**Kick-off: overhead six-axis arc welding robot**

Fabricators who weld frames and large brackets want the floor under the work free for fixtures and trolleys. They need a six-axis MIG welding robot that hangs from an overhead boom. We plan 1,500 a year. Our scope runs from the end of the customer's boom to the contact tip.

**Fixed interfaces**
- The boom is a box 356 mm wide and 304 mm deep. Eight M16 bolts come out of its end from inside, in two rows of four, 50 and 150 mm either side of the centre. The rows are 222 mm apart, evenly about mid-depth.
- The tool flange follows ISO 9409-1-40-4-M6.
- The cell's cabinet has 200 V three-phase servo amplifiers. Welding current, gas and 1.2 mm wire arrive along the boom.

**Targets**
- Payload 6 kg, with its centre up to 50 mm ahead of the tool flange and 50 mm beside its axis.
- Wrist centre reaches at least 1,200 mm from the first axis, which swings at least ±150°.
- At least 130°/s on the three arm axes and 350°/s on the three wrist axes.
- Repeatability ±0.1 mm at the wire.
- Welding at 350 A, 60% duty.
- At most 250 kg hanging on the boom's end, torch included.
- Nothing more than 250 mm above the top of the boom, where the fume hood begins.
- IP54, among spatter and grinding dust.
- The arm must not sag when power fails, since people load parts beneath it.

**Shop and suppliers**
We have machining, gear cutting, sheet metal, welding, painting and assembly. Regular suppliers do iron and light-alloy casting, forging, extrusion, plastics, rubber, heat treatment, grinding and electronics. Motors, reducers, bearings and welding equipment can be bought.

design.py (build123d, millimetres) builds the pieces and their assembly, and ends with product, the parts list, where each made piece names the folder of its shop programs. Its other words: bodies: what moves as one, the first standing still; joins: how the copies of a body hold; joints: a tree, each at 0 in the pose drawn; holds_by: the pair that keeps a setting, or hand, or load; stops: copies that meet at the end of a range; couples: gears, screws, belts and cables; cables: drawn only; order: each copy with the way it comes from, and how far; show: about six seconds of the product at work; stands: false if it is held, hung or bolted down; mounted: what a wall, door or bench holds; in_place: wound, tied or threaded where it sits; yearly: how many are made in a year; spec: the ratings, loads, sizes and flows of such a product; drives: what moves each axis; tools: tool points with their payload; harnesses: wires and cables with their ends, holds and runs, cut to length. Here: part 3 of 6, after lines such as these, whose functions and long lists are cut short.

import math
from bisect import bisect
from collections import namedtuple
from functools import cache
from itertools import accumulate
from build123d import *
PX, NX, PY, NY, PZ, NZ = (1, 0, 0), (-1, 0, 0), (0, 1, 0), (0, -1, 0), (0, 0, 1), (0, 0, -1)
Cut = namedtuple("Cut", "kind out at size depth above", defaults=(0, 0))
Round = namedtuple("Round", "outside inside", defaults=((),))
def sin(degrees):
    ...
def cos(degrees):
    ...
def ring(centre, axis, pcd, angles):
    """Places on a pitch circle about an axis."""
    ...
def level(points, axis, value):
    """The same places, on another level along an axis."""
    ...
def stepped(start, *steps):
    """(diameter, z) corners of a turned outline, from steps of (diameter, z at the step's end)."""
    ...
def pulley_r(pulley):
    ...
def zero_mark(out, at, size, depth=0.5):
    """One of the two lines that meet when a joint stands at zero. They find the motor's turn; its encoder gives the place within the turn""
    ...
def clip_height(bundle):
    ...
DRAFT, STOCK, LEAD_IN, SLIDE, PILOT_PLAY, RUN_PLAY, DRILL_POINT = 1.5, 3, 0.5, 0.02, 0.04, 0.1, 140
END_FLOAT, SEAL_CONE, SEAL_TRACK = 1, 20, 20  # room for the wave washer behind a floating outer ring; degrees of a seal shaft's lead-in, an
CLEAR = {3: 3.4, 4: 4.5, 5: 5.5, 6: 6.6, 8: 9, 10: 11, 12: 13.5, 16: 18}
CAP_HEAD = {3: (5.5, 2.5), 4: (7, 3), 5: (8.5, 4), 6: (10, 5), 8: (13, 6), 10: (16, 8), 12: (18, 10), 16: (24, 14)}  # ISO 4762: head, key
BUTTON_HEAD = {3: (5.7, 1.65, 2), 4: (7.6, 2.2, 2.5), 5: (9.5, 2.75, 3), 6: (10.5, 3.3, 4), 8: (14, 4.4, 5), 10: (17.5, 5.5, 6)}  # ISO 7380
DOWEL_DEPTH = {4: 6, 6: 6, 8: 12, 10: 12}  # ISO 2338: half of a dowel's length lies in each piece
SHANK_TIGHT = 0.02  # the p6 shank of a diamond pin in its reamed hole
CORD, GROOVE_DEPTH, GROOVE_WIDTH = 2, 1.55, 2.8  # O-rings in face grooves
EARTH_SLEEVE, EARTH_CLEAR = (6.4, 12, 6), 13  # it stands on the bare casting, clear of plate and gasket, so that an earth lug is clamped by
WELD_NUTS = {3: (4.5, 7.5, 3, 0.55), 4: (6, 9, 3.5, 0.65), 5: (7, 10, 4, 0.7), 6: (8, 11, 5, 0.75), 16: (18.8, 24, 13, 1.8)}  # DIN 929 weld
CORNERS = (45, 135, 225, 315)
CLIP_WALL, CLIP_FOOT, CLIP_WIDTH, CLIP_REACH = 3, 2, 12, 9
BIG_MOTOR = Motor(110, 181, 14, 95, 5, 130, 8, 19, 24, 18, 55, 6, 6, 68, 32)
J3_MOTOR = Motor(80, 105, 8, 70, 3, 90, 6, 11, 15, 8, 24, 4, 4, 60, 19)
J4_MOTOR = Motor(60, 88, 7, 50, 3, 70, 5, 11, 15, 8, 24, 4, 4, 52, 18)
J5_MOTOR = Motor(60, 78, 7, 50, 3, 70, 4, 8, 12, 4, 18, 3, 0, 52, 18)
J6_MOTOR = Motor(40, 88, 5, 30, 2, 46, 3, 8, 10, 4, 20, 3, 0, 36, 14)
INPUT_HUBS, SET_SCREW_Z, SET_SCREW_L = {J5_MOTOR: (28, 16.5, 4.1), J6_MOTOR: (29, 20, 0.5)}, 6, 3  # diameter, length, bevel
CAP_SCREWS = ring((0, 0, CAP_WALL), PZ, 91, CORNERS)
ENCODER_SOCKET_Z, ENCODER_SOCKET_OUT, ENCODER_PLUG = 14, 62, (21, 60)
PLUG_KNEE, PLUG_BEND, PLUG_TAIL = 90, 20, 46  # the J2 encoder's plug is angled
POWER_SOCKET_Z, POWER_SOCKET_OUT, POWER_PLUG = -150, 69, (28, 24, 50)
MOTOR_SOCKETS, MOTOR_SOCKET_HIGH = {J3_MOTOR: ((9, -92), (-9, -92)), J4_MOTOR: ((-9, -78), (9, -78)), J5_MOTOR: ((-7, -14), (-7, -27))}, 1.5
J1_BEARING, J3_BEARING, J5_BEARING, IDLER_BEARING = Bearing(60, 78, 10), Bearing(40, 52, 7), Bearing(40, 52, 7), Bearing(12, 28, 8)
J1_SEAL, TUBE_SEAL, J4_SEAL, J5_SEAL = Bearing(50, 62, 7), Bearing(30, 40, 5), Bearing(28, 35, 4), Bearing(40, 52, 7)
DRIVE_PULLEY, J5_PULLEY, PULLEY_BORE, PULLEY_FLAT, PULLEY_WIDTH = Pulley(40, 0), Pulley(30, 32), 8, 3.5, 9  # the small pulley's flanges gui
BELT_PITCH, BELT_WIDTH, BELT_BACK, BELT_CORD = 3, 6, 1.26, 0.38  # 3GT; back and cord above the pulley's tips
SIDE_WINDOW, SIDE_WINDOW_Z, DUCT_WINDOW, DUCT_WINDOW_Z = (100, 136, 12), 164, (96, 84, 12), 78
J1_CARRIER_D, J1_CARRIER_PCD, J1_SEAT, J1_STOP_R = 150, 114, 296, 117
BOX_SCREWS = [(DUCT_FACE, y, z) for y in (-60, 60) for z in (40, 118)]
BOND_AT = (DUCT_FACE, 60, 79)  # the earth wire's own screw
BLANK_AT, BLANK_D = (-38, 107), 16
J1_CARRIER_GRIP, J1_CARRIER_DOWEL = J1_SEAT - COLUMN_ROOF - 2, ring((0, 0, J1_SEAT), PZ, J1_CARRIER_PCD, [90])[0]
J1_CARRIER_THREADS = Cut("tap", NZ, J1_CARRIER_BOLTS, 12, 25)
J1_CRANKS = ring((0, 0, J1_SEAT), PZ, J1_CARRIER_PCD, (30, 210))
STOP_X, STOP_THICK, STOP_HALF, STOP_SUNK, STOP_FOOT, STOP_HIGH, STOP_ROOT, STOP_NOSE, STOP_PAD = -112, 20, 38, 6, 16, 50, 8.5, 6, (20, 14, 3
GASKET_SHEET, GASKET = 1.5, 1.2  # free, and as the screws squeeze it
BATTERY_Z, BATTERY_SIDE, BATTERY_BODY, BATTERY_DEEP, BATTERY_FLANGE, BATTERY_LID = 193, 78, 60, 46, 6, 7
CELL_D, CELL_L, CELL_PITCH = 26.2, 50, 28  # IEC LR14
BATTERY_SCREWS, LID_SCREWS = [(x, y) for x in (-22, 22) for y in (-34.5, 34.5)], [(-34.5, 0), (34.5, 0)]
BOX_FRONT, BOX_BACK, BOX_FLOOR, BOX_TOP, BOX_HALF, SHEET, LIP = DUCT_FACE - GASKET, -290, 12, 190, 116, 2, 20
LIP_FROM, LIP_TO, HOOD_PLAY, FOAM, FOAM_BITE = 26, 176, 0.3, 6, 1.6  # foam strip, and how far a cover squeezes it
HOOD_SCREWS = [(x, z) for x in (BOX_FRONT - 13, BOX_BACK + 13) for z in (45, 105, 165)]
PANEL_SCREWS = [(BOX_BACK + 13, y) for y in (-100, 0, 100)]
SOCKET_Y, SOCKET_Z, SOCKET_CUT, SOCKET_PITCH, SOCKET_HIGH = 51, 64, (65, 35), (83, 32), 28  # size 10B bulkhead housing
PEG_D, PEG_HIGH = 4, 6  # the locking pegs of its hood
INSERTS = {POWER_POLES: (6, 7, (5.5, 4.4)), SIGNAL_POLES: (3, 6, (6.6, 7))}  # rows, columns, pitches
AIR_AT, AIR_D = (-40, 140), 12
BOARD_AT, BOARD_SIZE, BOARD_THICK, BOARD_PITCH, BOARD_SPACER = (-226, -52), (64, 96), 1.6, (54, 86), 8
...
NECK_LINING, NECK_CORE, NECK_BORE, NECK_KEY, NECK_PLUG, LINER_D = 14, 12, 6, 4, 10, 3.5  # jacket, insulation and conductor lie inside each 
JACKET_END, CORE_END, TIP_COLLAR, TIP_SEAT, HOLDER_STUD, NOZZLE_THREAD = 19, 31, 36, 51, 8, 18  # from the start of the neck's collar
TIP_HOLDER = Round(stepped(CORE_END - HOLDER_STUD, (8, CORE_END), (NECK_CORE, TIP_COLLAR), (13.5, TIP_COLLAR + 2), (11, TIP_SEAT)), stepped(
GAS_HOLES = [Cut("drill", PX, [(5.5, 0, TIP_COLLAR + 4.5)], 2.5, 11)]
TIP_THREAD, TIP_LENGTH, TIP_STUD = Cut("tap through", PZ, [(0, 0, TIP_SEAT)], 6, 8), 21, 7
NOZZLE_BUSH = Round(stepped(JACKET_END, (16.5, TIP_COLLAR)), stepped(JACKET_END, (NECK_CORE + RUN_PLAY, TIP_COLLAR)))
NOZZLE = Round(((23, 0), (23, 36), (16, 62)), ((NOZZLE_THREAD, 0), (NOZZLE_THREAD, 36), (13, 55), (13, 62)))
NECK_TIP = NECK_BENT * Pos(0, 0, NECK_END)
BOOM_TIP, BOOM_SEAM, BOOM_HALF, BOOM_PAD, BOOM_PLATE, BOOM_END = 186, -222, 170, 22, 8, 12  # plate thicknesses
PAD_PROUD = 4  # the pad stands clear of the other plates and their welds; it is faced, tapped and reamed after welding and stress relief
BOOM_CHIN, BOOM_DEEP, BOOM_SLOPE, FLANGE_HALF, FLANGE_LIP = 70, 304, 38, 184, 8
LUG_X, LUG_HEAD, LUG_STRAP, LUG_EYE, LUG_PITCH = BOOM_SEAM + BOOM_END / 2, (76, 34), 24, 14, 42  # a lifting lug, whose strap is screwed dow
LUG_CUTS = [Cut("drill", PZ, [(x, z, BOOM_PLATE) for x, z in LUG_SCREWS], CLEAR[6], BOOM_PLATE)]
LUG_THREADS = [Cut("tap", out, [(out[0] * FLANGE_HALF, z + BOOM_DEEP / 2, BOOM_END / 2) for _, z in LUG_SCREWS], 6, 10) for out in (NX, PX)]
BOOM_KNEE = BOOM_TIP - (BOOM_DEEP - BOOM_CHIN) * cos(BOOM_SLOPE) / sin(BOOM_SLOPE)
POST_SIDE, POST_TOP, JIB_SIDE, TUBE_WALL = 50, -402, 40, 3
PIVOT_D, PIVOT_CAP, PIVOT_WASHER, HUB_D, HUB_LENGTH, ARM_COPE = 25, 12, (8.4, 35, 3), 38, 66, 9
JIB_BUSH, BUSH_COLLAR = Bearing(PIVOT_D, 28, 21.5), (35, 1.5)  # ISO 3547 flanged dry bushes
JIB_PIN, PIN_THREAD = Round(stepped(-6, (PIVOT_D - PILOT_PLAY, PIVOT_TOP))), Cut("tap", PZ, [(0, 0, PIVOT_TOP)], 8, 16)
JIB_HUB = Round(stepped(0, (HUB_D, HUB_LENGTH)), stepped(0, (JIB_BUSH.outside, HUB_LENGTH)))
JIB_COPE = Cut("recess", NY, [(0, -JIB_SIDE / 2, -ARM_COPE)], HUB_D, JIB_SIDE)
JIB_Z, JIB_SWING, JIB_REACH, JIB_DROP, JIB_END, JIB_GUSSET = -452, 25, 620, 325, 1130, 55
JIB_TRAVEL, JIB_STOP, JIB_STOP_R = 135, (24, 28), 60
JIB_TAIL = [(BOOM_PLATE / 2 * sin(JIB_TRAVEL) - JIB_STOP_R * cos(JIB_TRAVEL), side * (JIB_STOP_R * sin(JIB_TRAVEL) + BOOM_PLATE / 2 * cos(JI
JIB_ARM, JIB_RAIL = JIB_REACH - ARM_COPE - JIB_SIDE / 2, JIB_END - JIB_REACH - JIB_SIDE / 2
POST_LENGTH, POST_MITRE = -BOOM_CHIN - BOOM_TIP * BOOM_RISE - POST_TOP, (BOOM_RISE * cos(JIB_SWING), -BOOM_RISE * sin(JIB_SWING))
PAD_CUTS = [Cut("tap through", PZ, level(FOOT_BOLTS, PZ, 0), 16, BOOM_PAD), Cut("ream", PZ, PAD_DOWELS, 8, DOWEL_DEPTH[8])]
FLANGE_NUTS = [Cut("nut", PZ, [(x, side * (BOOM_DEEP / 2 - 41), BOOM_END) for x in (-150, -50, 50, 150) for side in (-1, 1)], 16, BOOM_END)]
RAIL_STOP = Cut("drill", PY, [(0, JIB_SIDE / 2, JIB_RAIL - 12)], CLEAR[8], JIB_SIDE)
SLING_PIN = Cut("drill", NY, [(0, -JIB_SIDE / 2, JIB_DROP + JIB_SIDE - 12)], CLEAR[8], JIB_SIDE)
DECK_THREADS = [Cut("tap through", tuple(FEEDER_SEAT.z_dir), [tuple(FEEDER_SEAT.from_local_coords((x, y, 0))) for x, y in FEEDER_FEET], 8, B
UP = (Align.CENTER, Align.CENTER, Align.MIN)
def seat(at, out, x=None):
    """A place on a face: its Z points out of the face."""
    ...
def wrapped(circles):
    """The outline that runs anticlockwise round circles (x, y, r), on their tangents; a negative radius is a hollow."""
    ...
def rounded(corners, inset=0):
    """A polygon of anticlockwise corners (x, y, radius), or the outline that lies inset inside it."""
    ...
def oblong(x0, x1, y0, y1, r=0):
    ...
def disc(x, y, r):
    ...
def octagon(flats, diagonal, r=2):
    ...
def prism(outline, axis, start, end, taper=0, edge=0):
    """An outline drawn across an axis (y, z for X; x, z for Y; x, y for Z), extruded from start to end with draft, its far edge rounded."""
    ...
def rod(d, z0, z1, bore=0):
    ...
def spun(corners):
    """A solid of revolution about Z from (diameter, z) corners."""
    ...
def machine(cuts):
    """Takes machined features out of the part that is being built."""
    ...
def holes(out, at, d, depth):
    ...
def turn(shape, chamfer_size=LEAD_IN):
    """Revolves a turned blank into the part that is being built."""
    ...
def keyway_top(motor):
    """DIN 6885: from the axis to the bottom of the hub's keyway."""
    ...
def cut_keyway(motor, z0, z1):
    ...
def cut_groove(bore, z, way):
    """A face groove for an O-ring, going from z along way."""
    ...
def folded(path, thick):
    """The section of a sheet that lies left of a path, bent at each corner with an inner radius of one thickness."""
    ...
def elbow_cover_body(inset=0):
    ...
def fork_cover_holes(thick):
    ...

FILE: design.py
def add_wall(path, wall, way):
    """An end wall of the box at x = wall with its floor, as wide as the hood's inside, and two side lips along way for the hood's screws."""
    edge = BOX_HALF - SHEET
    add(prism(folded(path, SHEET), PY, -edge, edge))
    add(prism(oblong(HOOD_PLAY - edge, edge - HOOD_PLAY, 0, BOX_TOP - SHEET - HOOD_PLAY, SHEET), PX, BOX_BACK, BOX_FRONT), mode=Mode.INTERSECT)
    for y in (-edge, edge):  # bend reliefs
        add(prism(oblong(y - 2 * SHEET, y + 2 * SHEET, LIP_FROM - SHEET, LIP_TO + SHEET), PX, BOX_BACK, BOX_FRONT), mode=Mode.SUBTRACT)
    lips = [(wall + way * LIP, edge), (wall, edge), (wall, -edge), (wall + way * LIP, -edge)]
    add(prism(folded(lips[::way], SHEET), PZ, LIP_FROM, LIP_TO))


def make_box_frame():
    with BuildPart() as frame:
        add_wall([(BOX_BACK, BOX_FLOOR), (BOX_FRONT, BOX_FLOOR), (BOX_FRONT, BOX_TOP)], BOX_FRONT, -1)
        machine([Cut("pocket", PX, [(BOX_FRONT, 0, DUCT_WINDOW_Z - 10)], FRAME_WINDOW, SHEET)])
        holes(PX, level(BOX_SCREWS, PX, BOX_FRONT), CLEAR[6], SHEET)
        holes(PX, level([BOND_AT], PX, BOX_FRONT), EARTH_CLEAR, SHEET)
        machine(FRAME_NUTS + SPACER_NUTS)
    return frame.part

def make_connector_panel():
    with BuildPart() as panel:
        floor = BOX_FLOOR + SHEET
        add_wall([(BOX_BACK, BOX_TOP), (BOX_BACK, floor), (BOX_BACK + LIP, floor)], BOX_BACK, 1)
        machine([Cut("pocket", NX, [(BOX_BACK, y, SOCKET_Z) for y in (-SOCKET_Y, SOCKET_Y)], (*SOCKET_CUT, 2), SHEET)])
        holes(NX, [(BOX_BACK, *AIR_AT)], AIR_D + 0.4, SHEET)
        holes(NZ, [(x, y, floor) for x, y in PANEL_SCREWS], CLEAR[4], SHEET)
        machine(PANEL_NUTS)
    return panel.part


def make_box_hood():
    with BuildPart() as hood:
        add(prism(folded([(BOX_HALF, BOX_FLOOR), (BOX_HALF, BOX_TOP), (-BOX_HALF, BOX_TOP), (-BOX_HALF, BOX_FLOOR)], SHEET), PX, BOX_BACK, BOX_FRONT))
        holes(PY, [(x, BOX_HALF, z) for x, z in HOOD_SCREWS], 5, 2 * BOX_HALF)
    return hood.part


def make_base_bracket():
    with BuildPart() as bracket:
        face = clip_height(MAIN_BUNDLE)
        add(prism(folded([(BOX_FRONT, 46), (BOX_FRONT, face), (MAIN_BUNDLE / 2 + CLIP_REACH + 9, face)], BRACKET_THICK), PZ, BASE_CLIP_Z - BRACKET_WIDTH / 2, BASE_CLIP_Z + BRACKET_WIDTH / 2))
        holes(NX, BRACKET_SCREWS, CLEAR[4], BRACKET_THICK)
        machine(BASE_BRACKET_NUT)
    return bracket.part


def make_cable_stand():
    with BuildPart() as stand:
        back = -clip_height(MAIN_BUNDLE) - BRACKET_THICK
        add(prism(folded([(back, STAND[4][1]), (back, PAD_TOP), (STAND_FOOT_END, PAD_TOP)], BRACKET_THICK), PX, STAND_LEFT, STAND[4][0]))
        add(prism(rounded(STAND), PY, back, STAND_FOOT_END), mode=Mode.INTERSECT)
        holes(NZ, STAND_SCREWS, CLEAR[6], BRACKET_THICK)
        machine(STAND_NUTS)
    return stand.part


def make_arm_cover():
    with BuildPart() as cover:
        left, right, top = CABLE_LINE - ARM_COVER_WIDTH / 2, CABLE_LINE + ARM_COVER_WIDTH / 2, ARM_OUTER + ARM_SPACER + SHEET
        add(prism(folded([(right, ARM_OUTER + 1), (right, top), (left, top), (left, ARM_OUTER + 1)], SHEET), PZ, ARM_COVER_FROM, ARM_COVER_TO))
        holes(PY, level(ARM_SPACERS, PY, top), CLEAR[5], SHEET)
    return cover.part


def make_elbow_bracket():
    with BuildPart() as bracket:
        face = -clip_height(ARM_BUNDLE)
        add(prism(folded([(ELBOW_INNER, -40), (ELBOW_INNER, face), (ELBOW_CLIP_Y - 9, face)], BRACKET_THICK), PX, ELBOW_BRACKET[0][0], ELBOW_BRACKET[2][0]))
        add(prism(rounded(ELBOW_BRACKET), PZ, -40, face), mode=Mode.INTERSECT)
        holes(PY, ELBOW_BRACKET_SCREWS, CLEAR[5], BRACKET_THICK)
        machine(ELBOW_BRACKET_NUT)
    return bracket.part


@cache
def make_fork_gasket():
    with BuildPart() as gasket:
        extrude(wrapped(FORK_COVER), GASKET_SHEET)
        extrude(wrapped(BELT_ROOM), GASKET_SHEET, mode=Mode.SUBTRACT)
        fork_cover_holes(GASKET_SHEET)
    return gasket.part


def make_wrist_gasket():
    with BuildPart() as gasket:
        with BuildSketch():
            RectangleRounded(*WRIST_LID)
            RectangleRounded(WRIST_ROOM, WRIST_ROOM, 8, mode=Mode.SUBTRACT)
            with Locations(*[(y, z) for _, y, z in WRIST_LID_SCREWS]):
                Circle(CLEAR[3] / 2, mode=Mode.SUBTRACT)
        extrude(amount=GASKET_SHEET)
    return gasket.part


def make_wrist_lid():
    with BuildPart() as lid:
        with BuildSketch():
            RectangleRounded(*WRIST_LID)
            with Locations(*[(y, z) for _, y, z in WRIST_LID_SCREWS]):
                Circle(CLEAR[3] / 2, mode=Mode.SUBTRACT)
        extrude(amount=SHEET)
    return lid.part


def make_junction_board():
    with BuildPart() as board:
        with BuildSketch():
            Rectangle(*BOARD_SIZE)
            with GridLocations(*BOARD_PITCH, 2, 2):
                Circle(1.6, mode=Mode.SUBTRACT)
        extrude(amount=BOARD_THICK)
    return board.part


# ---------------------------------------------------------------- Torch
def make_insulator():
    with BuildPart() as insulator:
        turn(INSULATOR)
        machine(INSULATOR_CUTS)
    return insulator.part


def make_torch_holder():
    with BuildPart() as holder:
        extrude(rounded(HOLDER), HOLDER_THICK)
        machine(HOLDER_CUTS)
    return holder.part


def make_sensor_block():
    with BuildPart() as block:
        add(prism(rounded(BLOCK), PY, BLOCK_HALF, -BLOCK_HALF))
        machine(BLOCK_CUTS)
    return block.part


# ---------------------------------------------------------------- Boom nose and jib
def make_boom_pad():
    with BuildPart() as pad:
        add(prism(oblong(BOOM_SEAM + BOOM_END, BOOM_TIP, -BOOM_HALF, BOOM_HALF), PZ, -BOOM_PAD, 0))
        machine(PAD_CUTS)
    return pad.part


def make_boom_side():
    with BuildPart() as side:
        with BuildSketch():
            Polygon((BOOM_SEAM + BOOM_END, -BOOM_DEEP), (BOOM_KNEE, -BOOM_DEEP), (BOOM_TIP, -BOOM_CHIN), (BOOM_TIP, -PAD_PROUD), (BOOM_SEAM + BOOM_END, -PAD_PROUD), align=None)
        extrude(amount=BOOM_PLATE)
    return side.part


def make_boom_deck():
    with BuildPart() as deck:
        add(prism(folded([(BOOM_SEAM + BOOM_END, -BOOM_DEEP), (BOOM_KNEE, -BOOM_DEEP), (BOOM_TIP, -BOOM_CHIN), (BOOM_TIP, -BOOM_PAD)], BOOM_PLATE), PY, -BOOM_HALF, BOOM_HALF))
        machine(DECK_THREADS)
    return deck.part


def make_boom_flange():
    with BuildPart() as flange:
        with BuildSketch():
            add(oblong(-FLANGE_HALF, FLANGE_HALF, -BOOM_DEEP / 2 - FLANGE_LIP, BOOM_DEEP / 2 - PAD_PROUD))
            RectangleRounded(2 * BOOM_HALF - 110, BOOM_DEEP - 130, 30, mode=Mode.SUBTRACT)
        extrude(amount=BOOM_END)
        machine(FLANGE_NUTS + LUG_THREADS)
    return flange.part


@cache
def make_boom_lug():
    half = [(LUG_HEAD[0] / 2, -BOOM_DEEP - LUG_HEAD[1], 4), (LUG_HEAD[0] / 2, 4 - BOOM_DEEP, 4), (LUG_STRAP / 2, 4 - BOOM_DEEP, 10), (LUG_STRAP / 2, -2 * PAD_PROUD, 4)]
    with BuildPart() as lug:
        with BuildSketch():
            add(rounded([(LUG_X + side * x, z, r) for side in (1, -1) for x, z, r in half[::side]]))
            with Locations((LUG_X, -BOOM_DEEP - FLANGE_LIP - LUG_EYE / 2)):
                Circle(LUG_EYE / 2, mode=Mode.SUBTRACT)
        extrude(amount=BOOM_PLATE)
        machine(LUG_CUTS)
    return lug.part


def square_tube(side, length):
    with BuildSketch() as tube:
        RectangleRounded(side, side, 2 * TUBE_WALL)
        RectangleRounded(side - 2 * TUBE_WALL, side - 2 * TUBE_WALL, TUBE_WALL, mode=Mode.SUBTRACT)
    extrude(tube.sketch, length)


def make_jib_post():
    with BuildPart() as post:
        square_tube(POST_SIDE, POST_LENGTH + POST_SIDE)
        split(bisect_by=Plane((0, 0, POST_LENGTH), z_dir=(-POST_MITRE[0], -POST_MITRE[1], 1)), keep=Keep.BOTTOM)
    return post.part


def make_post_cap():
    with BuildPart() as cap:
        with BuildSketch():
            RectangleRounded(POST_SIDE, POST_SIDE, 2 * TUBE_WALL)
            with Locations(Rot(0, 0, 180 + JIB_SWING)):
                Polygon((BOOM_PLATE / 2 / sin(JIB_TRAVEL), 0), JIB_TAIL[0], (JIB_STOP_R, 0), JIB_TAIL[1], align=None)
            Circle((PIVOT_D + RUN_PLAY) / 2, mode=Mode.SUBTRACT)
        extrude(amount=PIVOT_CAP)
    return cap.part


def make_jib_stop():
    with BuildPart() as tab:
        with BuildSketch():
            Rectangle(*JIB_STOP, align=(Align.MAX, Align.MIN))
        extrude(amount=BOOM_PLATE)
    return tab.part


def make_jib_pin():
    with BuildPart() as pin:
        turn(JIB_PIN, 1)
        machine([PIN_THREAD])
    return pin.part


def make_jib_hub():
    with BuildPart() as hub:
        turn(JIB_HUB)
    return hub.part


@cache
def make_jib_bush():
    """Its collar lies on z = 0."""
    collar, thick = BUSH_COLLAR
    with BuildPart() as bush:
        turn(Round(stepped(thick - JIB_BUSH.width, (JIB_BUSH.outside + SLIDE, 0), (collar, thick)), stepped(thick - JIB_BUSH.width, (JIB_BUSH.bore, thick))), 0.3)
    return bush.part


def make_jib_arm():
    with BuildPart() as arm:
        square_tube(JIB_SIDE, JIB_ARM)
        machine([JIB_COPE])
    return arm.part


def make_jib_drop():
    with BuildPart() as drop:
        square_tube(JIB_SIDE, JIB_DROP + JIB_SIDE)
        machine([SLING_PIN])
    return drop.part


@cache
def make_jib_gusset():
    with BuildPart() as gusset:
        with BuildSketch():
            Polygon((0, 0), (JIB_GUSSET, 0), (JIB_GUSSET, 6), (6, JIB_GUSSET), (0, JIB_GUSSET), align=None)
        extrude(amount=BOOM_PLATE)
    return gusset.part


def make_jib_rail():
    with BuildPart() as rail:
        square_tube(JIB_SIDE, JIB_RAIL)
        machine([RAIL_STOP])
    return rail.part


# ---------------------------------------------------------------- Standard parts
def hexagon(flats, z0, z1):
    return prism(Face(Wire.make_polygon(ring((0, 0, 0), PZ, flats / cos(30), range(0, 360, 60)))), PZ, z0, z1)


def shank(m, length):
    return [(0, -length), (m - min(0.24 * m, 1.2), -length), (m, min(0.12 * m, 0.6) - length), (m, 0)]


@cache
def make_cap_screw(m, length):
    head, key = CAP_HEAD[m]
    with BuildPart() as screw:
        add(spun([*shank(m, length), (head, 0), (head, 0.9 * m), (0.9 * head, m), (0, m)]))
        add(hexagon(key, 0.45 * m, m), mode=Mode.SUBTRACT)
    return screw.part


@cache
def make_button_screw(m, length):
    head, high, key = BUTTON_HEAD[m]
    with BuildPart() as screw:
        add(spun([*shank(m, length), (head, 0), (head, 0.15 * high), (0.9 * head, 0.45 * high), (0.48 * head, high), (0, high)]))
        add(hexagon(key, 0.4 * high, high), mode=Mode.SUBTRACT)
    return screw.part


@cache
def make_set_screw():
    with BuildPart() as screw:
        add(spun([*shank(3, SET_SCREW_L), (0, 0)]))
        add(hexagon(1.5, -1.5, 0), mode=Mode.SUBTRACT)
    return screw.part


@cache
def make_washer(bore, outside, thick):
    with BuildPart() as washer:
        add(rod(outside, 0, thick, bore))
    return washer.part


@cache
def make_weld_nut(m):
    """It stands on z = 0, its pilot in the sheet below."""
    hole, flats, high, pilot = WELD_NUTS[m]
    with BuildPart() as nut:
        add(hexagon(flats, 0, high - pilot))
        add(rod(hole - 2 * RUN_PLAY, -pilot, 0))
        add(rod(m, -pilot, high), mode=Mode.SUBTRACT)
    return nut.part


@cache
def make_lock_nut():
    with BuildPart() as nut:  # ISO 7040 M8
        add(hexagon(13, 0, 6.8))
        add(spun([(0, 0), (13, 0), (15.1, 0.8), (15.1, 6), (13, 6.8), (0, 6.8)]), mode=Mode.INTERSECT)
        add(spun([(0, 6.8), (12.2, 6.8), (10.4, 9.2), (0, 9.2)]))
        add(rod(8, 0, 9.2), mode=Mode.SUBTRACT)
    return nut.part


@cache
def make_dowel(d):
    with BuildPart() as dowel:
        turn(Round(stepped(0, (d, 2 * DOWEL_DEPTH[d]))), d / 10)
    return dowel.part


@cache
def make_diamond_pin(pin):
    """The p6 shank lies below z = 0. The head bears on two lands, a quarter of its diameter wide, and is relieved along X."""
    d, land = pin.d - pin.play, pin.d / 4
    length = math.sqrt(d ** 2 - land ** 2) + land * cos(30) / sin(30)
    with BuildPart() as diamond:
        turn(Round(stepped(-pin.shank, (pin.d + SHANK_TIGHT, 0), (d, pin.head))), pin.d / 10)
        with BuildSketch() as relief:
            Circle(pin.d)
            Polygon((0, -length / 2), (length / 2 * sin(30) / cos(30), 0), (0, length / 2), (-length / 2 * sin(30) / cos(30), 0), mode=Mode.SUBTRACT)
        extrude(relief.sketch, pin.head, mode=Mode.SUBTRACT)
    return diamond.part


@cache
def make_spacer(m, length, stud):
    with BuildPart() as spacer:
        add(hexagon(CAP_HEAD[m][0] - 0.5, 0, length))
        add(rod(m, -stud, 0))
        add(rod(m, length - 2.2 * m, length), mode=Mode.SUBTRACT)
    return spacer.part


def race(bearing):
    """The diameter at which the two rings of a bearing part."""
    return bearing.bore + 0.32 * (bearing.outside - bearing.bore)


@cache
def make_inner_ring(bearing):
    with BuildPart() as inner:
        add(rod(race(bearing), 0, bearing.width, bearing.bore))
    return inner.part


@cache
def make_outer_ring(bearing):
    with BuildPart() as outer:
        add(rod(bearing.outside, 0, bearing.width, race(bearing) + RUN_PLAY))
        for z in (0, bearing.width - 0.4):  # the seals stand back from the faces
            add(rod((race(bearing) + bearing.outside) / 2, z, z + 0.4), mode=Mode.SUBTRACT)
    return outer.part


def make_wave_washer(bearing):
    """It presses on a sliding outer ring, and takes up the scatter of the stack. Drawn flat at its fitted height"""
    with BuildPart() as washer:
        add(rod(bearing.outside - 0.5, 0, END_FLOAT, race(bearing) + 1))
    return washer.part


@cache
def make_oil_seal(seal):
    with BuildPart() as ring_:
        add(rod(seal.outside, 0, seal.width, seal.bore))
        add(rod(seal.outside - 3.4, 1.5, seal.width, seal.bore + 3), mode=Mode.SUBTRACT)
    return ring_.part


@cache
def make_o_ring(bore):
    with BuildPart() as ring_:
        Torus((bore + CORD) / 2, CORD / 2)
    return ring_.part


@cache
def make_grease_nipple():
    with BuildPart() as nipple:
        add(spun([(0, -5.5), (6, -5.5), (6, 0), (5, 3), (4.5, 6), (6.5, 8), (4, 10.5), (0, 10.5)]))
        add(hexagon(7, 0, 3))
    return nipple.part


@cache
def make_buffer():
    with BuildPart() as buffer:
        Cylinder(BUFFER_D / 2, BUFFER_H, align=UP)
        fillet(buffer.edges().sort_by(Axis.Z)[-1], 2)
        add(rod(BUFFER_THREAD, -STUD, 0))
    return buffer.part


@cache
def make_stop_pad():
    with BuildPart() as pad:
        Box(*STOP_PAD, align=UP)
    return pad.part


def make_stop_sleeve():
    with BuildPart() as sleeve:
        turn(Round(stepped(LONG_POST.shoulder, (SLEEVE_D, LONG_POST.top)), stepped(LONG_POST.shoulder, (LONG_POST.head - 0.5, LONG_POST.top))), 1)
    return sleeve.part


@cache
def make_lifting_eye():
    with BuildPart() as eye:  # DIN 580 M10
        add(spun([(0, -EYE_STUD), (10, -EYE_STUD), (10, 0), (25, 0), (25, 4), (16, 9), (0, 9)]))
        with Locations((0, 0, 23)):
            Torus(17.5, 5, rotation=(0, 90, 0))
    return eye.part


@cache
def make_clip(bundle):
    """A rubber-lined cable clamp: its screw on the origin, the bundle along Y."""
    with BuildPart() as clip:
        x, z = bundle / 2 + CLIP_REACH, clip_height(bundle)
        add(prism(disc(x, z, z - 0.2), PY, -CLIP_WIDTH / 2, CLIP_WIDTH / 2))
        extrude(oblong(-6, x, -CLIP_WIDTH / 2, CLIP_WIDTH / 2), CLIP_FOOT)
        add(prism(disc(x, z, bundle / 2), PY, -CLIP_WIDTH / 2, CLIP_WIDTH / 2), mode=Mode.SUBTRACT)
        holes(NZ, [(0, 0, 0)], 5.3, CLIP_FOOT)
    return clip.part


def make_cable_bush():
    with BuildPart() as bush:
        add(rod(BUSH_D + 0.4, 0, BUSH_LENGTH, J6_BUNDLE))
    return bush.part


def make_grommet(tube, bundle):
    """Split, in the mouth of a cable tube. Its lip closes on the harness's sleeve, inside which the wires twist freely."""
    d = tube.inside[0][0]
    with BuildPart() as grommet:
        add(spun([(d - 5, -5), (d + 0.4, -5), (d + 0.4, 0), (d + 5, 0), (d + 5, 1.5), (bundle + 0.6, 1.5), (bundle + 0.6, 0.5), (d - 5, -1)]))
    return grommet.part


@cache
def make_floor_seal():
    """Along one edge of the box's floor, and up to the side lips."""
    back, front, floor = BOX_BACK + SHEET, BOX_FRONT - SHEET, BOX_FLOOR + SHEET
    with BuildPart() as seal:
        add(prism(rounded([(back, LIP_FROM, 0), (back, floor + SHEET, SHEET), (BOX_BACK + LIP, floor + SHEET, 0), (BOX_BACK + LIP, floor, 0), (front, floor, SHEET), (front, LIP_FROM, 0),
                           (front - FOAM, LIP_FROM, 0), (front - FOAM, floor + FOAM, 1), (back + FOAM, floor + FOAM, 1), (back + FOAM, LIP_FROM, 0)]), PY, -FOAM / 2, FOAM / 2))
    return seal.part


@cache
def make_roof_seal():
    """Along the top of an end wall, and down to its side lips."""
    half, top = BOX_HALF - SHEET + FOAM_BITE, BOX_TOP - SHEET + FOAM_BITE
    with BuildPart() as seal:
        add(prism(rounded([(-half, LIP_TO, 0), (half, LIP_TO, 0), (half, top, SHEET + FOAM_BITE), (-half, top, SHEET + FOAM_BITE)]), PX, 0, FOAM))
        add(prism(oblong(FOAM - half, half - FOAM, 0, top - FOAM, 1), PX, 0, FOAM), mode=Mode.SUBTRACT)
    return seal.part


@cache
def make_rim_seal():
    """Under the rim of the elbow cover, from the J4 gear case round to it again."""
    width, thick = RIM_SEAL
    with BuildPart() as seal:
        add(prism(rounded(COVER_OUTLINE), PY, ELBOW_INNER, ELBOW_INNER - thick))
        add(prism(rounded(COVER_OUTLINE, width), PY, ELBOW_INNER, ELBOW_INNER - thick), mode=Mode.SUBTRACT)
        add(prism(oblong(0, NOTCH_FRONT, 0, NOTCH_TOP), PY, ELBOW_INNER, ELBOW_INNER - thick), mode=Mode.SUBTRACT)
    return seal.part


def make_case_seal():
    """On the back and the underside of the J4 gear case, round the cover's notch."""
    with BuildPart() as seal:
        add(prism(folded([(NOTCH_NEAR, CASE_LOW - FOAM), (NOTCH_NEAR, 106), (-50, NOTCH_TOP), (ELBOW_INNER, NOTCH_TOP)], FOAM), PX, CASE_BACK - FOAM, CASE_BACK))
        add(prism(folded([(NOTCH_FRONT, ELBOW_INNER), (NOTCH_FRONT, NOTCH_NEAR), (CASE_BACK - FOAM, NOTCH_NEAR)], FOAM), PZ, CASE_LOW - FOAM, CASE_LOW))
        add([elbow_cover_body(FOAM_BITE), make_rim_seal()], mode=Mode.SUBTRACT)
    return seal.part


# ---------------------------------------------------------------- Servo motors: the flange's face on z = 0, the shaft along +Z
def motor_stations(motor):
    """Where stator and brake begin and end inside the frame, and the bore that holds them."""
    back = 5 - motor.length
    body_diagonal = motor.pcd - CAP_HEAD[motor.screw][0] - 2
    return (round(back + 0.25 * motor.length), -motor.flange - 3), (back, round(back + 0.21 * motor.length)), round(0.9 * min(motor.side, body_diagonal)) - 1, body_diagonal


@cache
def make_motor_frame(motor):
    stator, brake, bore, diagonal = motor_stations(motor)
    with BuildPart() as frame:
        add(prism(octagon(motor.side, motor.pcd + 2 * motor.screw + 1), PZ, -motor.flange, 0))
        add(prism(octagon(motor.side - 2, diagonal - 1), PZ, -motor.length, 0))
        add(prism(octagon(motor.side, diagonal), PZ, -motor.length, brake[1]))
        turn(Round(stepped(-1, (motor.pilot - PILOT_PLAY, motor.pilot_h))))
        add(rod(bore, brake[0], stator[1]), mode=Mode.SUBTRACT)
        add(rod(motor.collar + RUN_PLAY, -motor.length, motor.pilot_h), mode=Mode.SUBTRACT)
        holes(PZ, ring((0, 0, 0), PZ, motor.pcd, CORNERS), CLEAR[motor.screw], motor.flange)
        if motor in (BIG_MOTOR, J3_MOTOR, J4_MOTOR):
            cut_groove(motor.pilot + 2, 0, -1)
        if motor == BIG_MOTOR:
            holes(NZ, level(CAP_SCREWS, PZ, -motor.length), 3, 4.6)
            with Locations(seat((0, 0, POWER_SOCKET_Z), PX)):
                add(prism(oblong(-14, 14, -14, 14, 3), PZ, motor.side / 2 - 1, motor.side / 2 + 3))
                add(rod(23, motor.side / 2, POWER_SOCKET_OUT))
        elif motor in MOTOR_SOCKETS:
            across, along = zip(*MOTOR_SOCKETS[motor])
            add(prism(oblong(min(across) - 7, max(across) + 7, min(along) - 6, max(along) + 6, 1), PX, bore / 2 + 0.5, motor.side / 2 + MOTOR_SOCKET_HIGH))
    return frame.part


def rotor_d(motor):
    return round(motor.side * 0.48)


@cache
def make_motor_stator(motor):
    (start, end), _, bore, _ = motor_stations(motor)
    with BuildPart() as stator:
        add(rod(bore, start + motor.side / 8, end - motor.side / 8, rotor_d(motor) + 1))
        add(rod(bore - 4, start, end, rotor_d(motor) + 4))
    return stator.part


@cache
def make_motor_rotor(motor):
    (start, end), brake, bore, _ = motor_stations(motor)
    with BuildPart() as rotor:
        add(rod(motor.collar, -motor.length - motor.encoder_l / 2, motor.collar_l))
        add(rod(rotor_d(motor), start + motor.side / 8, end - motor.side / 8))
        add(rod(bore - 8, brake[1] - 5, brake[1] - 3))  # brake disc
        add(rod(motor.encoder - 12, -motor.length - motor.encoder_l / 2, 1 - motor.length - motor.encoder_l / 2))  # code disc
        turn(Round(stepped(0, (motor.shaft - 0.02, motor.shaft_l))))
        add(prism(oblong(0, keyway_top(motor) - 0.3, 0.02 - motor.key / 2, motor.key / 2 - 0.02), PZ, motor.collar_l + 2, motor.shaft_l - 2))
        if motor.end_thread:
            holes(PZ, [(0, 0, motor.shaft_l)], motor.end_thread, 3 * motor.end_thread)
    return rotor.part


@cache
def make_motor_brake(motor):
    _, (start, end), bore, _ = motor_stations(motor)
    with BuildPart() as brake:
        add(rod(bore, start, end, motor.collar + 2))
        add(rod(bore - 6, end - 5.3, end - 2.7), mode=Mode.SUBTRACT)
    return brake.part


@cache
def make_motor_encoder(motor):
    """From z = 0 on the motor's back."""
    with BuildPart() as encoder:
        Cylinder(motor.encoder / 2, motor.encoder_l, align=UP)
        fillet(encoder.edges().sort_by(Axis.Z)[-1], 2)
        if motor == BIG_MOTOR:
            with Locations(seat((0, 0, ENCODER_SOCKET_Z), PX)):
                add(rod(17, motor.encoder / 2 - 3, ENCODER_SOCKET_OUT))
        add(rod(motor.encoder - 8, 0, motor.encoder_l / 2 + 2), mode=Mode.SUBTRACT)
    return encoder.part


def make_encoder_plug():
    d, length = ENCODER_PLUG
    with BuildPart() as plug:
        turn(Round(stepped(-8, (d + 1, 10), (d - 2, 14), (d, length - 16), (d - 4, length))), 0.8)
        add(rod(17, -8, 0), mode=Mode.SUBTRACT)
    return plug.part


def make_angled_plug():
    """It goes on along Z, and its cable leaves along X."""
    d = ENCODER_PLUG[0]
    with BuildPart() as plug:
        turn(Round(stepped(-8, (d + 1, 10), (d - 2, 14), (d, 50), (d + 3, PLUG_KNEE - PLUG_BEND))), 0.8)
        with BuildSketch(Plane.XY.offset(PLUG_KNEE - PLUG_BEND)) as section:
            Circle(d / 2)
        revolve(section.sketch, Axis((PLUG_BEND, 0, PLUG_KNEE - PLUG_BEND), PY), 90)
        add(seat((0, 0, PLUG_KNEE), PX) * spun([(0, PLUG_BEND), (d + 3, PLUG_BEND), (d + 3, PLUG_TAIL - 8), (d - 6, PLUG_TAIL), (0, PLUG_TAIL)]))
        add(rod(17, -8, 0), mode=Mode.SUBTRACT)
    return plug.part


@cache
def make_power_plug():
    """Angled: it goes on along Z, and its cable leaves along X."""
    d, high, reach = POWER_PLUG
    with BuildPart() as plug:
        turn(Round(stepped(-8, (d, 8), (d - 3, high + 13))), 1.5)
        with Locations(seat((0, 0, high), PX)):
            add(spun([(0, 0), (22, 0), (22, reach - 26), (d - 2, reach - 26), (d - 2, reach - 8), (18, reach - 6), (18, reach), (0, reach)]))
        add(rod(23, -8, 0), mode=Mode.SUBTRACT)
    return plug.part

# ---------------------------------------------------------------- Reducers
def make_j1_case():
    with BuildPart() as case:
        turn(Round(stepped(J1_RING_BOTTOM, (J1_RING_D, TABLE_BOTTOM), (J1_PILOT - PILOT_PLAY, TABLE_BOTTOM + PILOT_DEPTH)), stepped(J1_RING_BOTTOM, (J1_CARRIER_D + RUN_PLAY, TABLE_BOTTOM + PILOT_DEPTH))))
        add(rod(J1_CARRIER_D + 12, J1_RING_BOTTOM + 12, TABLE_BOTTOM - 12), mode=Mode.SUBTRACT)  # pin ring
        holes(PZ, J1_CASE_BOLTS, CLEAR[10], J1_CASE_GRIP)
        holes(NZ, level(J1_CASE_BOLTS, PZ, J1_RING_BOTTOM), 17, TABLE_BOTTOM - J1_RING_BOTTOM - J1_CASE_GRIP)
        holes(PZ, [J1_CASE_DOWEL], 10, DOWEL_DEPTH[10])
        cut_groove(J1_CASE_RING, TABLE_BOTTOM, -1)
        machine([zero_mark(NY, (0, -J1_RING_D / 2, J1_RING_BOTTOM + 6), (1, 12))])
    return case.part


def make_j1_carrier():
    with BuildPart() as carrier:
        turn(Round(stepped(J1_SEAT, (J1_CARRIER_D - PILOT_PLAY, TABLE_BOTTOM)), stepped(J1_SEAT, (J1_SEAL.bore + 0.4, J1_INPUT_FROM - 1), (66 + RUN_PLAY, TABLE_BOTTOM))))
        add(rod(J1_CARRIER_D + 11, J1_RING_BOTTOM + 12.1, TABLE_BOTTOM - 12.1, J1_CARRIER_D - 2))  # lobed discs
        machine([J1_CARRIER_THREADS])
        holes(NZ, [J1_CARRIER_DOWEL], 10, DOWEL_DEPTH[10])
        holes(NZ, J1_CRANKS, 18, TABLE_BOTTOM - J1_SEAT)  # crank bores, which let the grease through
        cut_groove(J1_CARRIER_RING, J1_SEAT, 1)
        holes(NZ, [(0, 0, J1_SEAT)], J1_SEAL.bore + 2 * GROOVE_DEPTH, GROOVE_WIDTH)  # gland for the cable tube's O-ring
    return carrier.part


def make_j1_input():
    with BuildPart() as shaft:
        top = J1_ROOF + J1_BEARING.width
        turn(Round(stepped(J1_INPUT_FROM, (66, TABLE_BOTTOM + 1), (92, J1_GEAR_Z), (J1_BEARING.bore, top)), stepped(J1_INPUT_FROM, (J1_SEAL.bore + 2, top))))
        holes(PZ, level(J1_GEAR_SCREWS, PZ, J1_GEAR_Z), 5, 9)
    return shaft.part


def make_j2_case():
    """The J2 and J3 reducers stand along Z, from the face that they are bolted to."""
    with BuildPart() as case:
        turn(Round(stepped(-5, (J2_PILOT - PILOT_PLAY, 0), (J2_CASE_D, J2_FLANGE), (166, J2_LENGTH - 6)), stepped(-5, (J2_CARRIER_D + RUN_PLAY, J2_LENGTH - 6))))
        add(rod(J2_CARRIER_D + 12, 10, 34), mode=Mode.SUBTRACT)
        holes(NZ, ring((0, 0, 0), PZ, J2_CASE_PCD, J2_CASE_ANGLES), CLEAR[8], J2_FLANGE)
        cut_groove(J2_CASE_RING, 0, 1)
        machine([zero_mark(PX, (83, 0, J2_LENGTH - 12), (1, 12))])
    return case.part


def make_j2_carrier():
    with BuildPart() as carrier:
        turn(Round(stepped(-3, (J2_CARRIER_D - PILOT_PLAY, J2_LENGTH)), stepped(-3, (38, 22), (24 + RUN_PLAY, J2_LENGTH))))
        add(rod(J2_CARRIER_D + 11, 10.1, 33.9, J2_CARRIER_D - 2))
        holes(PZ, [(x, z, J2_LENGTH) for x, _, z in J2_ARM_BOLTS], 10, 22)
        holes(PZ, [(J2_DOWEL[0], -J2_DOWEL[2], J2_LENGTH)], 10, DOWEL_DEPTH[10])
        holes(PZ, [(x, z, J2_LENGTH) for x, _, z in J2_GREASE], 26, J2_LENGTH + 3)  # crank bores, which let the grease through
        cut_groove(J2_CARRIER_RING, J2_LENGTH, -1)
    return carrier.part


def make_j2_input():
    with BuildPart() as gear:
        turn(Round(stepped(0, (34, 42), (24, J2_INPUT_LENGTH)), stepped(0, (BIG_MOTOR.shaft, 37.5), (CLEAR[6], J2_INPUT_LENGTH))))
        cut_keyway(BIG_MOTOR, 0, 37.5)
    return gear.part


def make_j3_case():
    with BuildPart() as case:
        turn(Round(stepped(-PILOT_DEPTH, (J3_PILOT - PILOT_PLAY, 0), (J3_CASE_D, J3_CASE_LENGTH)), stepped(-PILOT_DEPTH, (J3_CARRIER_D + RUN_PLAY, J3_CASE_LENGTH))))
        add(rod(J3_CARRIER_D + 10, 12, 32), mode=Mode.SUBTRACT)
        bolts = [(x, -z, J3_CASE_LENGTH) for x, _, z in J3_CASE_BOLTS]
        holes(PZ, bolts, CLEAR[6], J3_CASE_LENGTH)
        holes(PZ, bolts, 11, J3_CASE_LENGTH - J3_BOLT_GRIP)
        cut_groove(J3_CASE_RING, 0, 1)
        machine([zero_mark(PY, (0, J3_CASE_D / 2, J3_CASE_LENGTH - 6), (1, 12))])
    return case.part


def make_j3_carrier():
    with BuildPart() as carrier:
        turn(Round(stepped(1, (J3_CARRIER_D - PILOT_PLAY, J3_LENGTH)), stepped(1, (44 + RUN_PLAY, 21), (TUBE_SEAL.bore + 0.4, J3_LENGTH))))
        add(rod(J3_CARRIER_D + 9, 12.1, 31.9, J3_CARRIER_D - 2))
        holes(PZ, ring((0, 0, J3_LENGTH), PZ, J3_ARM_PCD, J3_ARM_ANGLES), 8, 17)
        cut_groove(J3_CARRIER_RING, J3_LENGTH, -1)
        holes(PZ, [(0, 0, J3_LENGTH)], TUBE_SEAL.bore + 2 * GROOVE_DEPTH, GROOVE_WIDTH)  # gland for the cable tube's O-ring
    return carrier.part


def make_j3_input():
    """From the face under the centre gear."""
    with BuildPart() as shaft:
        top = J3_GEAR_Y - J3_ROOF + J3_BEARING.width
        turn(Round(stepped(-27, (44, -7), (74, 0), (J3_BEARING.bore, top)), stepped(-27, (TUBE_SEAL.bore + 2, top))))
        holes(PZ, level(J3_GEAR_SCREWS, PZ, 0), 4, 7)
    return shaft.part


def make_j4_case():
    """The J4 reducer stands along the nose's Z. Its flexspline is fast to the flange, and its circular spline is the output."""
    with BuildPart() as case:
        end = NOSE_LENGTH + J4_CASE_GRIP
        turn(Round(stepped(5, (J4_PILOT - PILOT_PLAY, NOSE_LENGTH), (J4_CASE_D, end)), stepped(5, (J4_INPUT_D + RUN_PLAY, 22), (J4_OUTPUT_D + RUN_PLAY, end))))
        add(rod(94, 28, 36), mode=Mode.SUBTRACT)  # crossed rollers
        holes(NZ, J4_CASE_SCREWS, CLEAR[4], J4_CASE_GRIP)
        machine([zero_mark(NX, (-J4_CASE_D / 2, 0, end - 5), (1, 12))])
    return case.part


def make_j4_output():
    with BuildPart() as output:
        turn(Round(stepped(22.5, (J4_OUTPUT_D - PILOT_PLAY, J4_OUTPUT_END)), stepped(22.5, (62 + RUN_PLAY, 33.1), (J4_SEAL.bore + 0.4, J4_OUTPUT_END))))
        add(rod(93, 28.1, 35.9, J4_OUTPUT_D - 2))
        machine([J4_OUTPUT_THREADS])
        holes(PZ, [(0, 0, J4_OUTPUT_END)], J4_SEAL.bore + 2 * GROOVE_DEPTH, GROOVE_WIDTH)  # gland for the cable tube's O-ring
    return output.part


def make_j4_input():
    with BuildPart() as shaft:
        turn(Round(stepped(-9.5, (J4_GEAR_BORE - SLIDE, 0), (J4_INPUT_D, 22.1), (62, 33)), stepped(-9.5, (J4_HOLLOW, 33))))
        holes(NZ, J4_GEAR_SCREWS, 4, 8)
    return shaft.part


def hub_thread(motor):
    d = INPUT_HUBS[motor][0]
    return [Cut("tap through", NX, [(-d / 2, 0, motor.collar_l + SET_SCREW_Z)], 3, d / 2 - 2)]


def make_input_hub(motor):
    """A reducer's input (bevel pinion or wave generator), on its motor's shaft with a key and a set screw."""
    d, length, bevel = INPUT_HUBS[motor]
    with BuildPart() as hub:
        add(rod(d, motor.collar_l, motor.collar_l + length))
        chamfer(hub.edges().sort_by(Axis.Z)[-1], bevel)
        add(rod(motor.shaft, motor.collar_l, motor.shaft_l + 0.5), mode=Mode.SUBTRACT)
        cut_keyway(motor, motor.collar_l, motor.shaft_l + 0.5)
        machine(hub_thread(motor))
    return hub.part


def make_j5_gearbox():
    with BuildPart() as case:
        add(prism(oblong(-BEVEL_SEAT, BEVEL_SEAT, -44, 44, 3), PX, FORK_ROOT, FORK_ROOT + BEVEL_FLANGE))
        add(prism(octagon(2 * BEVEL_HALF, 79), PX, BEVEL_BACK, FORK_ROOT))
        holes(NX, BEVEL_SCREWS, CLEAR[4], BEVEL_FLANGE)
        holes(NX, [(BEVEL_BACK, 0, 0)], J5_MOTOR.pilot, 3.5)
        holes(NX, [(BEVEL_BACK, 0, 0)], INPUT_HUBS[J5_MOTOR][0] + RUN_PLAY, 24)
        holes(NX, ring((BEVEL_BACK, 0, 0), PX, J5_MOTOR.pcd, CORNERS), 4, 12)
        holes(NY, [(J5_SHAFT_X, -BEVEL_HALF, 0)], 18 + RUN_PLAY, 2 * BEVEL_HALF)
        holes(NY, [(J5_SHAFT_X, -20, 0)], 30, 10.1)
        holes(PY, [FORK_CLIP_SCREW], 5, 10)
    return case.part


def make_j5_gearbox_output():
    """A hollow shaft with its bevel wheel, along the J5 shaft's Z."""
    d, _, bevel = INPUT_HUBS[J5_MOTOR]
    with BuildPart() as shaft:
        add(rod(d, PULLEY_FACE - 19.9, PULLEY_FACE - 10))
        chamfer(shaft.edges().sort_by(Axis.Z)[-1], bevel)
        add(rod(18, J5_SHAFT_SHOULDER, PULLEY_FACE + BEVEL_HALF))
        add(rod(CLEAR[4], J5_SHAFT_SHOULDER, PULLEY_FACE + BEVEL_HALF), mode=Mode.SUBTRACT)
        add(rod(10, J5_SHAFT_SHOULDER, J5_SHAFT_END + 1) - prism(oblong(J5_SHAFT_FLAT + 0.01, 9, -9, 9), PZ, J5_SHAFT_SHOULDER + 5, J5_SHAFT_END + 1), mode=Mode.SUBTRACT)
    return shaft.part


def make_j5_case():
    """The J5 reducer stands along Z, outward from its seat in the tine."""
    with BuildPart() as case:
        start = FORK_GAP + 0.5 - J5_SEAT
        turn(Round(stepped(start, (J5_BEARING.outside - SLIDE, 0), (J5_CASE_D, J5_CASE_GRIP), (56, 18)), stepped(start, (J5_OUTPUT_D + RUN_PLAY, 13.1), (15 + RUN_PLAY, 18))))
        add(rod(52, 1, 13.1), mode=Mode.SUBTRACT)  # crossed rollers and teeth
        holes(NZ, [(x, z, 0) for x, _, z in J5_CASE_SCREWS], CLEAR[3], J5_CASE_GRIP)
    return case.part


def make_j5_output():
    with BuildPart() as output:
        face = TRUNNION_SEAT - J5_SEAT
        turn(Round(stepped(face, (J5_OUTPUT_D, 1.1), (51, 13))))
        add(rod(46 + RUN_PLAY, 7, 13), mode=Mode.SUBTRACT)  # flexspline
        holes(NZ, [(x, z, face) for x, _, z in J5_OUTPUT_SCREWS], 5, 8)
        holes(NZ, [(x, z, face) for x, _, z in J5_DOWELS], J5_DIAMOND.d, J5_DIAMOND.head + 0.5)
    return output.part


def make_j5_input():
    with BuildPart() as shaft:
        end = PULLEY_FACE - J5_SEAT
        turn(Round(stepped(7.1, (46, 13), (15, end - PULLEY_WIDTH), (PULLEY_BORE - SLIDE, end))))
        add(prism(oblong(PULLEY_FLAT, 9, -9, 9), PZ, end - PULLEY_WIDTH + 1, end), mode=Mode.SUBTRACT)
    return shaft.part


def pulley_thread(pulley):
    return [Cut("tap through", PX, [(pulley_r(pulley), 0, PULLEY_WIDTH / 2)], 3, pulley_r(pulley) - 3)]


def make_pulley(pulley):
    with BuildPart() as wheel:
        with BuildSketch():
            Circle(pulley_r(pulley))
            with PolarLocations(pulley_r(pulley) - 0.2, pulley.teeth):
                Circle(0.95, mode=Mode.SUBTRACT)
        extrude(amount=PULLEY_WIDTH)
        if pulley.flange:
            add([rod(pulley.flange, z, z + 1) for z in (0, PULLEY_WIDTH - 1)])
        add(rod(PULLEY_BORE, 0, PULLEY_WIDTH), mode=Mode.SUBTRACT)
        machine(pulley_thread(pulley))
    return wheel.part


def make_j5_belt():
    """Drawn without its teeth"""
    with BuildPart() as belt:
        for back, mode in ((BELT_BACK, Mode.ADD), (0, Mode.SUBTRACT)):
            wheels = [(0, 0, pulley_r(J5_PULLEY) + back), (*IDLER_AT, back - BELT_BACK - IDLER_BEARING.outside / 2), (J5_SHAFT_X, 0, pulley_r(DRIVE_PULLEY) + back)]
            extrude(wrapped(wheels), BELT_WIDTH / 2, both=True, mode=mode)
    return belt.part


def make_j6_case():
    with BuildPart() as case:
        turn(Round(stepped(-PILOT_DEPTH, (J6_PILOT - PILOT_PLAY, 0), (J6_D - 1, J6_FLANGE), (57, J6_CASE_END)), stepped(-PILOT_DEPTH, (J6_MOTOR.pilot, 5), (J6_OUTPUT_D + RUN_PLAY, J6_CASE_END))))
        add(rod(52, 20, 26), mode=Mode.SUBTRACT)  # crossed rollers
        holes(NZ, ring((0, 0, 0), PZ, J6_PCD, J6_ANGLES), CLEAR[4], J6_FLANGE)
        holes(NZ, ring((0, 0, -PILOT_DEPTH), PZ, J6_MOTOR.pcd, CORNERS), 3, 7)
        machine([zero_mark(PZ, (-33, 0, J6_FLANGE), (7, 1)), zero_mark(PZ, (-26, 0, J6_CASE_END), (7, 1))])  # of J5 and of J6
    return case.part


def make_j6_output():
    with BuildPart() as output:
        turn(Round(stepped(5.5, (36, 18), (J6_OUTPUT_D, J6_OUTPUT_END))))
        add(rod(51, 20.1, 25.9))
        add(rod(29 + RUN_PLAY, 5.5, 22), mode=Mode.SUBTRACT)  # flexspline
        holes(PZ, [(0, 0, J6_OUTPUT_END)], 20, 4)
        holes(PZ, level(FLANGE_SCREWS, PZ, J6_OUTPUT_END), 4, 10)
        machine([zero_mark(NY, (0, -J6_OUTPUT_D / 2, J6_CASE_END + 5), (1, 10))])
    return output.part


# ---------------------------------------------------------------- Electrical fittings
def make_battery_case():
    with BuildPart() as case:
        extrude(oblong(-BATTERY_SIDE / 2, BATTERY_SIDE / 2, -BATTERY_SIDE / 2, BATTERY_SIDE / 2, 11), BATTERY_FLANGE)
        extrude(oblong(-BATTERY_BODY / 2, BATTERY_BODY / 2, -BATTERY_BODY / 2, BATTERY_BODY / 2, 14), -BATTERY_DEEP)
        with GridLocations(CELL_PITCH, CELL_PITCH, 2, 2):
            add(rod(CELL_D + 0.4, BATTERY_FLANGE - CELL_L, BATTERY_FLANGE), mode=Mode.SUBTRACT)
        holes(NZ, [(x, y, 0) for x, y in BATTERY_SCREWS], CLEAR[3], BATTERY_FLANGE)
        holes(PZ, [(x, y, BATTERY_FLANGE) for x, y in BATTERY_SCREWS], 6.4, 2.5)
        holes(NZ, [(x, y, 0) for x, y in LID_SCREWS], 4, BATTERY_FLANGE)
    return case.part


def make_battery_lid():
    with BuildPart() as lid:
        add(prism(oblong(-BATTERY_SIDE / 2, BATTERY_SIDE / 2, -BATTERY_SIDE / 2, BATTERY_SIDE / 2, 11), PZ, 0, BATTERY_LID, 2, 2))
        holes(NZ, [(x, y, 0) for x, y in LID_SCREWS], CLEAR[4], BATTERY_LID)
        holes(PZ, [(x, y, BATTERY_LID) for x, y in LID_SCREWS], 12, BATTERY_LID - 3)
    return lid.part


@cache
def make_cell():
    with BuildPart() as cell:
        turn(Round(stepped(0, (CELL_D, CELL_L - 1.5), (7, CELL_L))))
    return cell.part


def make_blanking_plug():
    with BuildPart() as plug:
        turn(Round(stepped(-5, (BLANK_D + 0.4, 0), (22, 2))))
    return plug.part


def insert_holes(poles, z, out):
    rows, columns, pitch = INSERTS[poles]
    holes(out, [(*tuple(at.position)[:2], z) for at in GridLocations(*pitch, columns, rows).local_locations], 2.5, 4)


def make_panel_socket(poles):
    with BuildPart() as socket:
        extrude(oblong(-46.5, 46.5, -21.5, 21.5, 4), 4)
        extrude(oblong(-36.5, 36.5, -21.5, 21.5, 5), SOCKET_HIGH)
        extrude(oblong(0.5 - SOCKET_CUT[0] / 2, SOCKET_CUT[0] / 2 - 0.5, 0.5 - SOCKET_CUT[1] / 2, SOCKET_CUT[1] / 2 - 0.5, 2), -SOCKET_BACK)
        add(prism(disc(0, 14, 4), PY, -23, 23))
        for side in (-1, 1):  # locking levers, which hook over the hood's pegs
            add(prism(wrapped([(0, 14, 7), (24, SOCKET_HIGH - 5, 4), (0, SOCKET_HIGH + PEG_HIGH, 5)]), PY, side * 21.7, side * 24))
        add(prism(disc(0, SOCKET_HIGH + PEG_HIGH, (PEG_D + SLIDE) / 2), PY, -24, 24), mode=Mode.SUBTRACT)
        holes(NZ, [(x * SOCKET_PITCH[0] / 2, y * SOCKET_PITCH[1] / 2, 0) for x in (-1, 1) for y in (-1, 1)], CLEAR[4], 4)
        insert_holes(poles, -SOCKET_BACK, NZ)
    return socket.part


def make_panel_plug(poles):
    with BuildPart() as hood:
        add(prism(oblong(-36.5, 36.5, -21.5, 21.5, 7), PZ, 0, 52, 2, 4))
        add(prism(disc(0, PEG_HIGH, PEG_D / 2), PY, -25, 25))
        add(hexagon(27, 52, 60))
        turn(Round(stepped(59, (24, 72))), 2)
        insert_holes(poles, 0, NZ)
    return hood.part


def make_air_union():
    with BuildPart() as union:
        add(hexagon(17, 0, 5))
        add(rod(AIR_D, -12, 16))
        add(rod(2.5, -12, 16), mode=Mode.SUBTRACT)
    return union.part


def make_union_nut():
    with BuildPart() as nut:
        add(hexagon(17, 0, 4))
        add(rod(AIR_D, 0, 4), mode=Mode.SUBTRACT)
    return nut.part


def make_air_fitting():
    with BuildPart() as fitting:
        add(hexagon(10, 0, 8))
        add(rod(9, 0, AIR_FITTING))
        add(rod(6, -5, 0))
        add(rod(2.5, -5, AIR_FITTING), mode=Mode.SUBTRACT)
    return fitting.part


# ---------------------------------------------------------------- Welding equipment
def make_breakaway_mount():
    with BuildPart() as mount:
        turn(Round(stepped(0, (63, MOUNT_FLANGE), (41, 18), (36, 21), (41, MOUNT_LENGTH + 12))))
        split(bisect_by=Plane(TORCH_SEAT), keep=Keep.BOTTOM)
        holes(NZ, level(MOUNT_SCREWS, PZ, 0), CLEAR[5], MOUNT_FLANGE)
        with Locations(*[TORCH_SEAT * Pos(x, y) for x, y, _ in HOLDER_SCREWS]):
            add(rod(6, -14, 0), mode=Mode.SUBTRACT)
        with Locations(*[TORCH_SEAT * Pos(p) for p in HOLDER_DOWELS]):
            add(rod(4 + SLIDE / 2, -DOWEL_DEPTH[4] - 1, 0), mode=Mode.SUBTRACT)
    return mount.part


def neck_key(play=0):
    return prism(oblong(NECK_D / 2 - 1, NECK_D / 2 + 2 + 20 * play, -(NECK_KEY + play) / 2, (NECK_KEY + play) / 2), PZ, TORCH_FRONT - NECK_IN, TORCH_FRONT)


def make_torch_body():
    with BuildPart() as torch:
        root = TORCH_FRONT - NECK_IN
        turn(Round(stepped(TORCH_BACK, (26, TORCH_BACK + 18), (TORCH_D, -48), (TORCH_D + 8, 0), (TORCH_D, TORCH_FRONT)),
                   stepped(TORCH_BACK, (NECK_BORE, root - NECK_PLUG), (NECK_CORE, root), (NECK_D, TORCH_FRONT))), 1)
        add(prism(oblong(TORCH_PIN[0] - 5, -TORCH_D / 2, -5, 5, 3), PZ, -10, 0))
        holes(PZ, [TORCH_PIN], 4 + SLIDE / 2, DOWEL_DEPTH[4] + 1)
        add(neck_key(SLIDE), mode=Mode.SUBTRACT)
        with Locations(*[seat(at, out) for at, out in TORCH_SOCKETS]):
            add(rod(10, -6, 0))
    return torch.part


def sweep_neck(outside, bore, start, end):
    """One of the neck's three tubes, from start along its root to end along its tip."""
    with BuildLine(Plane.XZ) as path:
        run = Line((0, start), (0, NECK_RUN))
        bend = JernArc(run @ 1, run % 1, NECK_RADIUS, NECK_BEND)
        PolarLine(bend @ 1, NECK_END + end, 90 + NECK_BEND)
    with BuildSketch(Plane.XY.offset(start)) as section:
        Circle(outside / 2)
        Circle(bore / 2, mode=Mode.SUBTRACT)
    sweep(section.sketch, path.line)


def make_neck():
    """The dead outer jacket, with the nozzle's thread."""
    with BuildPart() as neck:
        sweep_neck(NECK_D, NECK_LINING, TORCH_FRONT - NECK_IN, JACKET_END)
        add(neck_key() - rod(NECK_D - 1, TORCH_BACK, TORCH_FRONT))
        with Locations(NECK_TIP):
            add([rod(21, 0, NOZZLE_FROM, NECK_D - 1), rod(NOZZLE_THREAD, NOZZLE_FROM, JACKET_END, NECK_D - 1)])
    return neck.part


def make_neck_insulation():
    with BuildPart() as lining:
        sweep_neck(NECK_LINING, NECK_CORE, TORCH_FRONT - NECK_IN, JACKET_END)
    return lining.part


def make_neck_conductor():
    with BuildPart() as core:
        sweep_neck(NECK_CORE, NECK_BORE, TORCH_FRONT - NECK_IN - NECK_PLUG, CORE_END)
        add(NECK_TIP * rod(8, CORE_END - HOLDER_STUD - 2, CORE_END), mode=Mode.SUBTRACT)
    return core.part


def make_tip_holder():
    with BuildPart() as holder:
        turn(TIP_HOLDER, 0.3)
        machine([TIP_THREAD, *GAS_HOLES])
    return holder.part


def make_nozzle_bush():
    with BuildPart() as bush:
        turn(NOZZLE_BUSH, 0.2)
    return bush.part


def make_nozzle():
    with BuildPart() as nozzle:
        turn(NOZZLE, 0.3)
    return nozzle.part


def make_contact_tip():
    with BuildPart() as tip:
        add(spun([(1.2, -TIP_STUD), (6, -TIP_STUD), (6, 0), (8, 0), (8, TIP_LENGTH - 6), (5, TIP_LENGTH), (1.2, TIP_LENGTH)]))
    return tip.part


def make_seam_sensor():
    with BuildPart() as sensor:
        with Locations(SENSOR_AT):
            Box(*SENSOR_SIZE, align=UP)
        chamfer(sensor.edges(), 2)
        holes(PX, level(SENSOR_SCREWS, PX, BLOCK[0][0]), 5, 9)
        machine([Cut("pocket", PZ, [(SENSOR_AT[0], 0, SENSOR_AT[2] + SENSOR_SIZE[2])], (42, 24, 3), 2), Cut("pocket", NY, [(SENSOR_AT[0], -SENSOR_SIZE[1] / 2, 55)], (36, 52, 3), 1)])
    return sensor.part
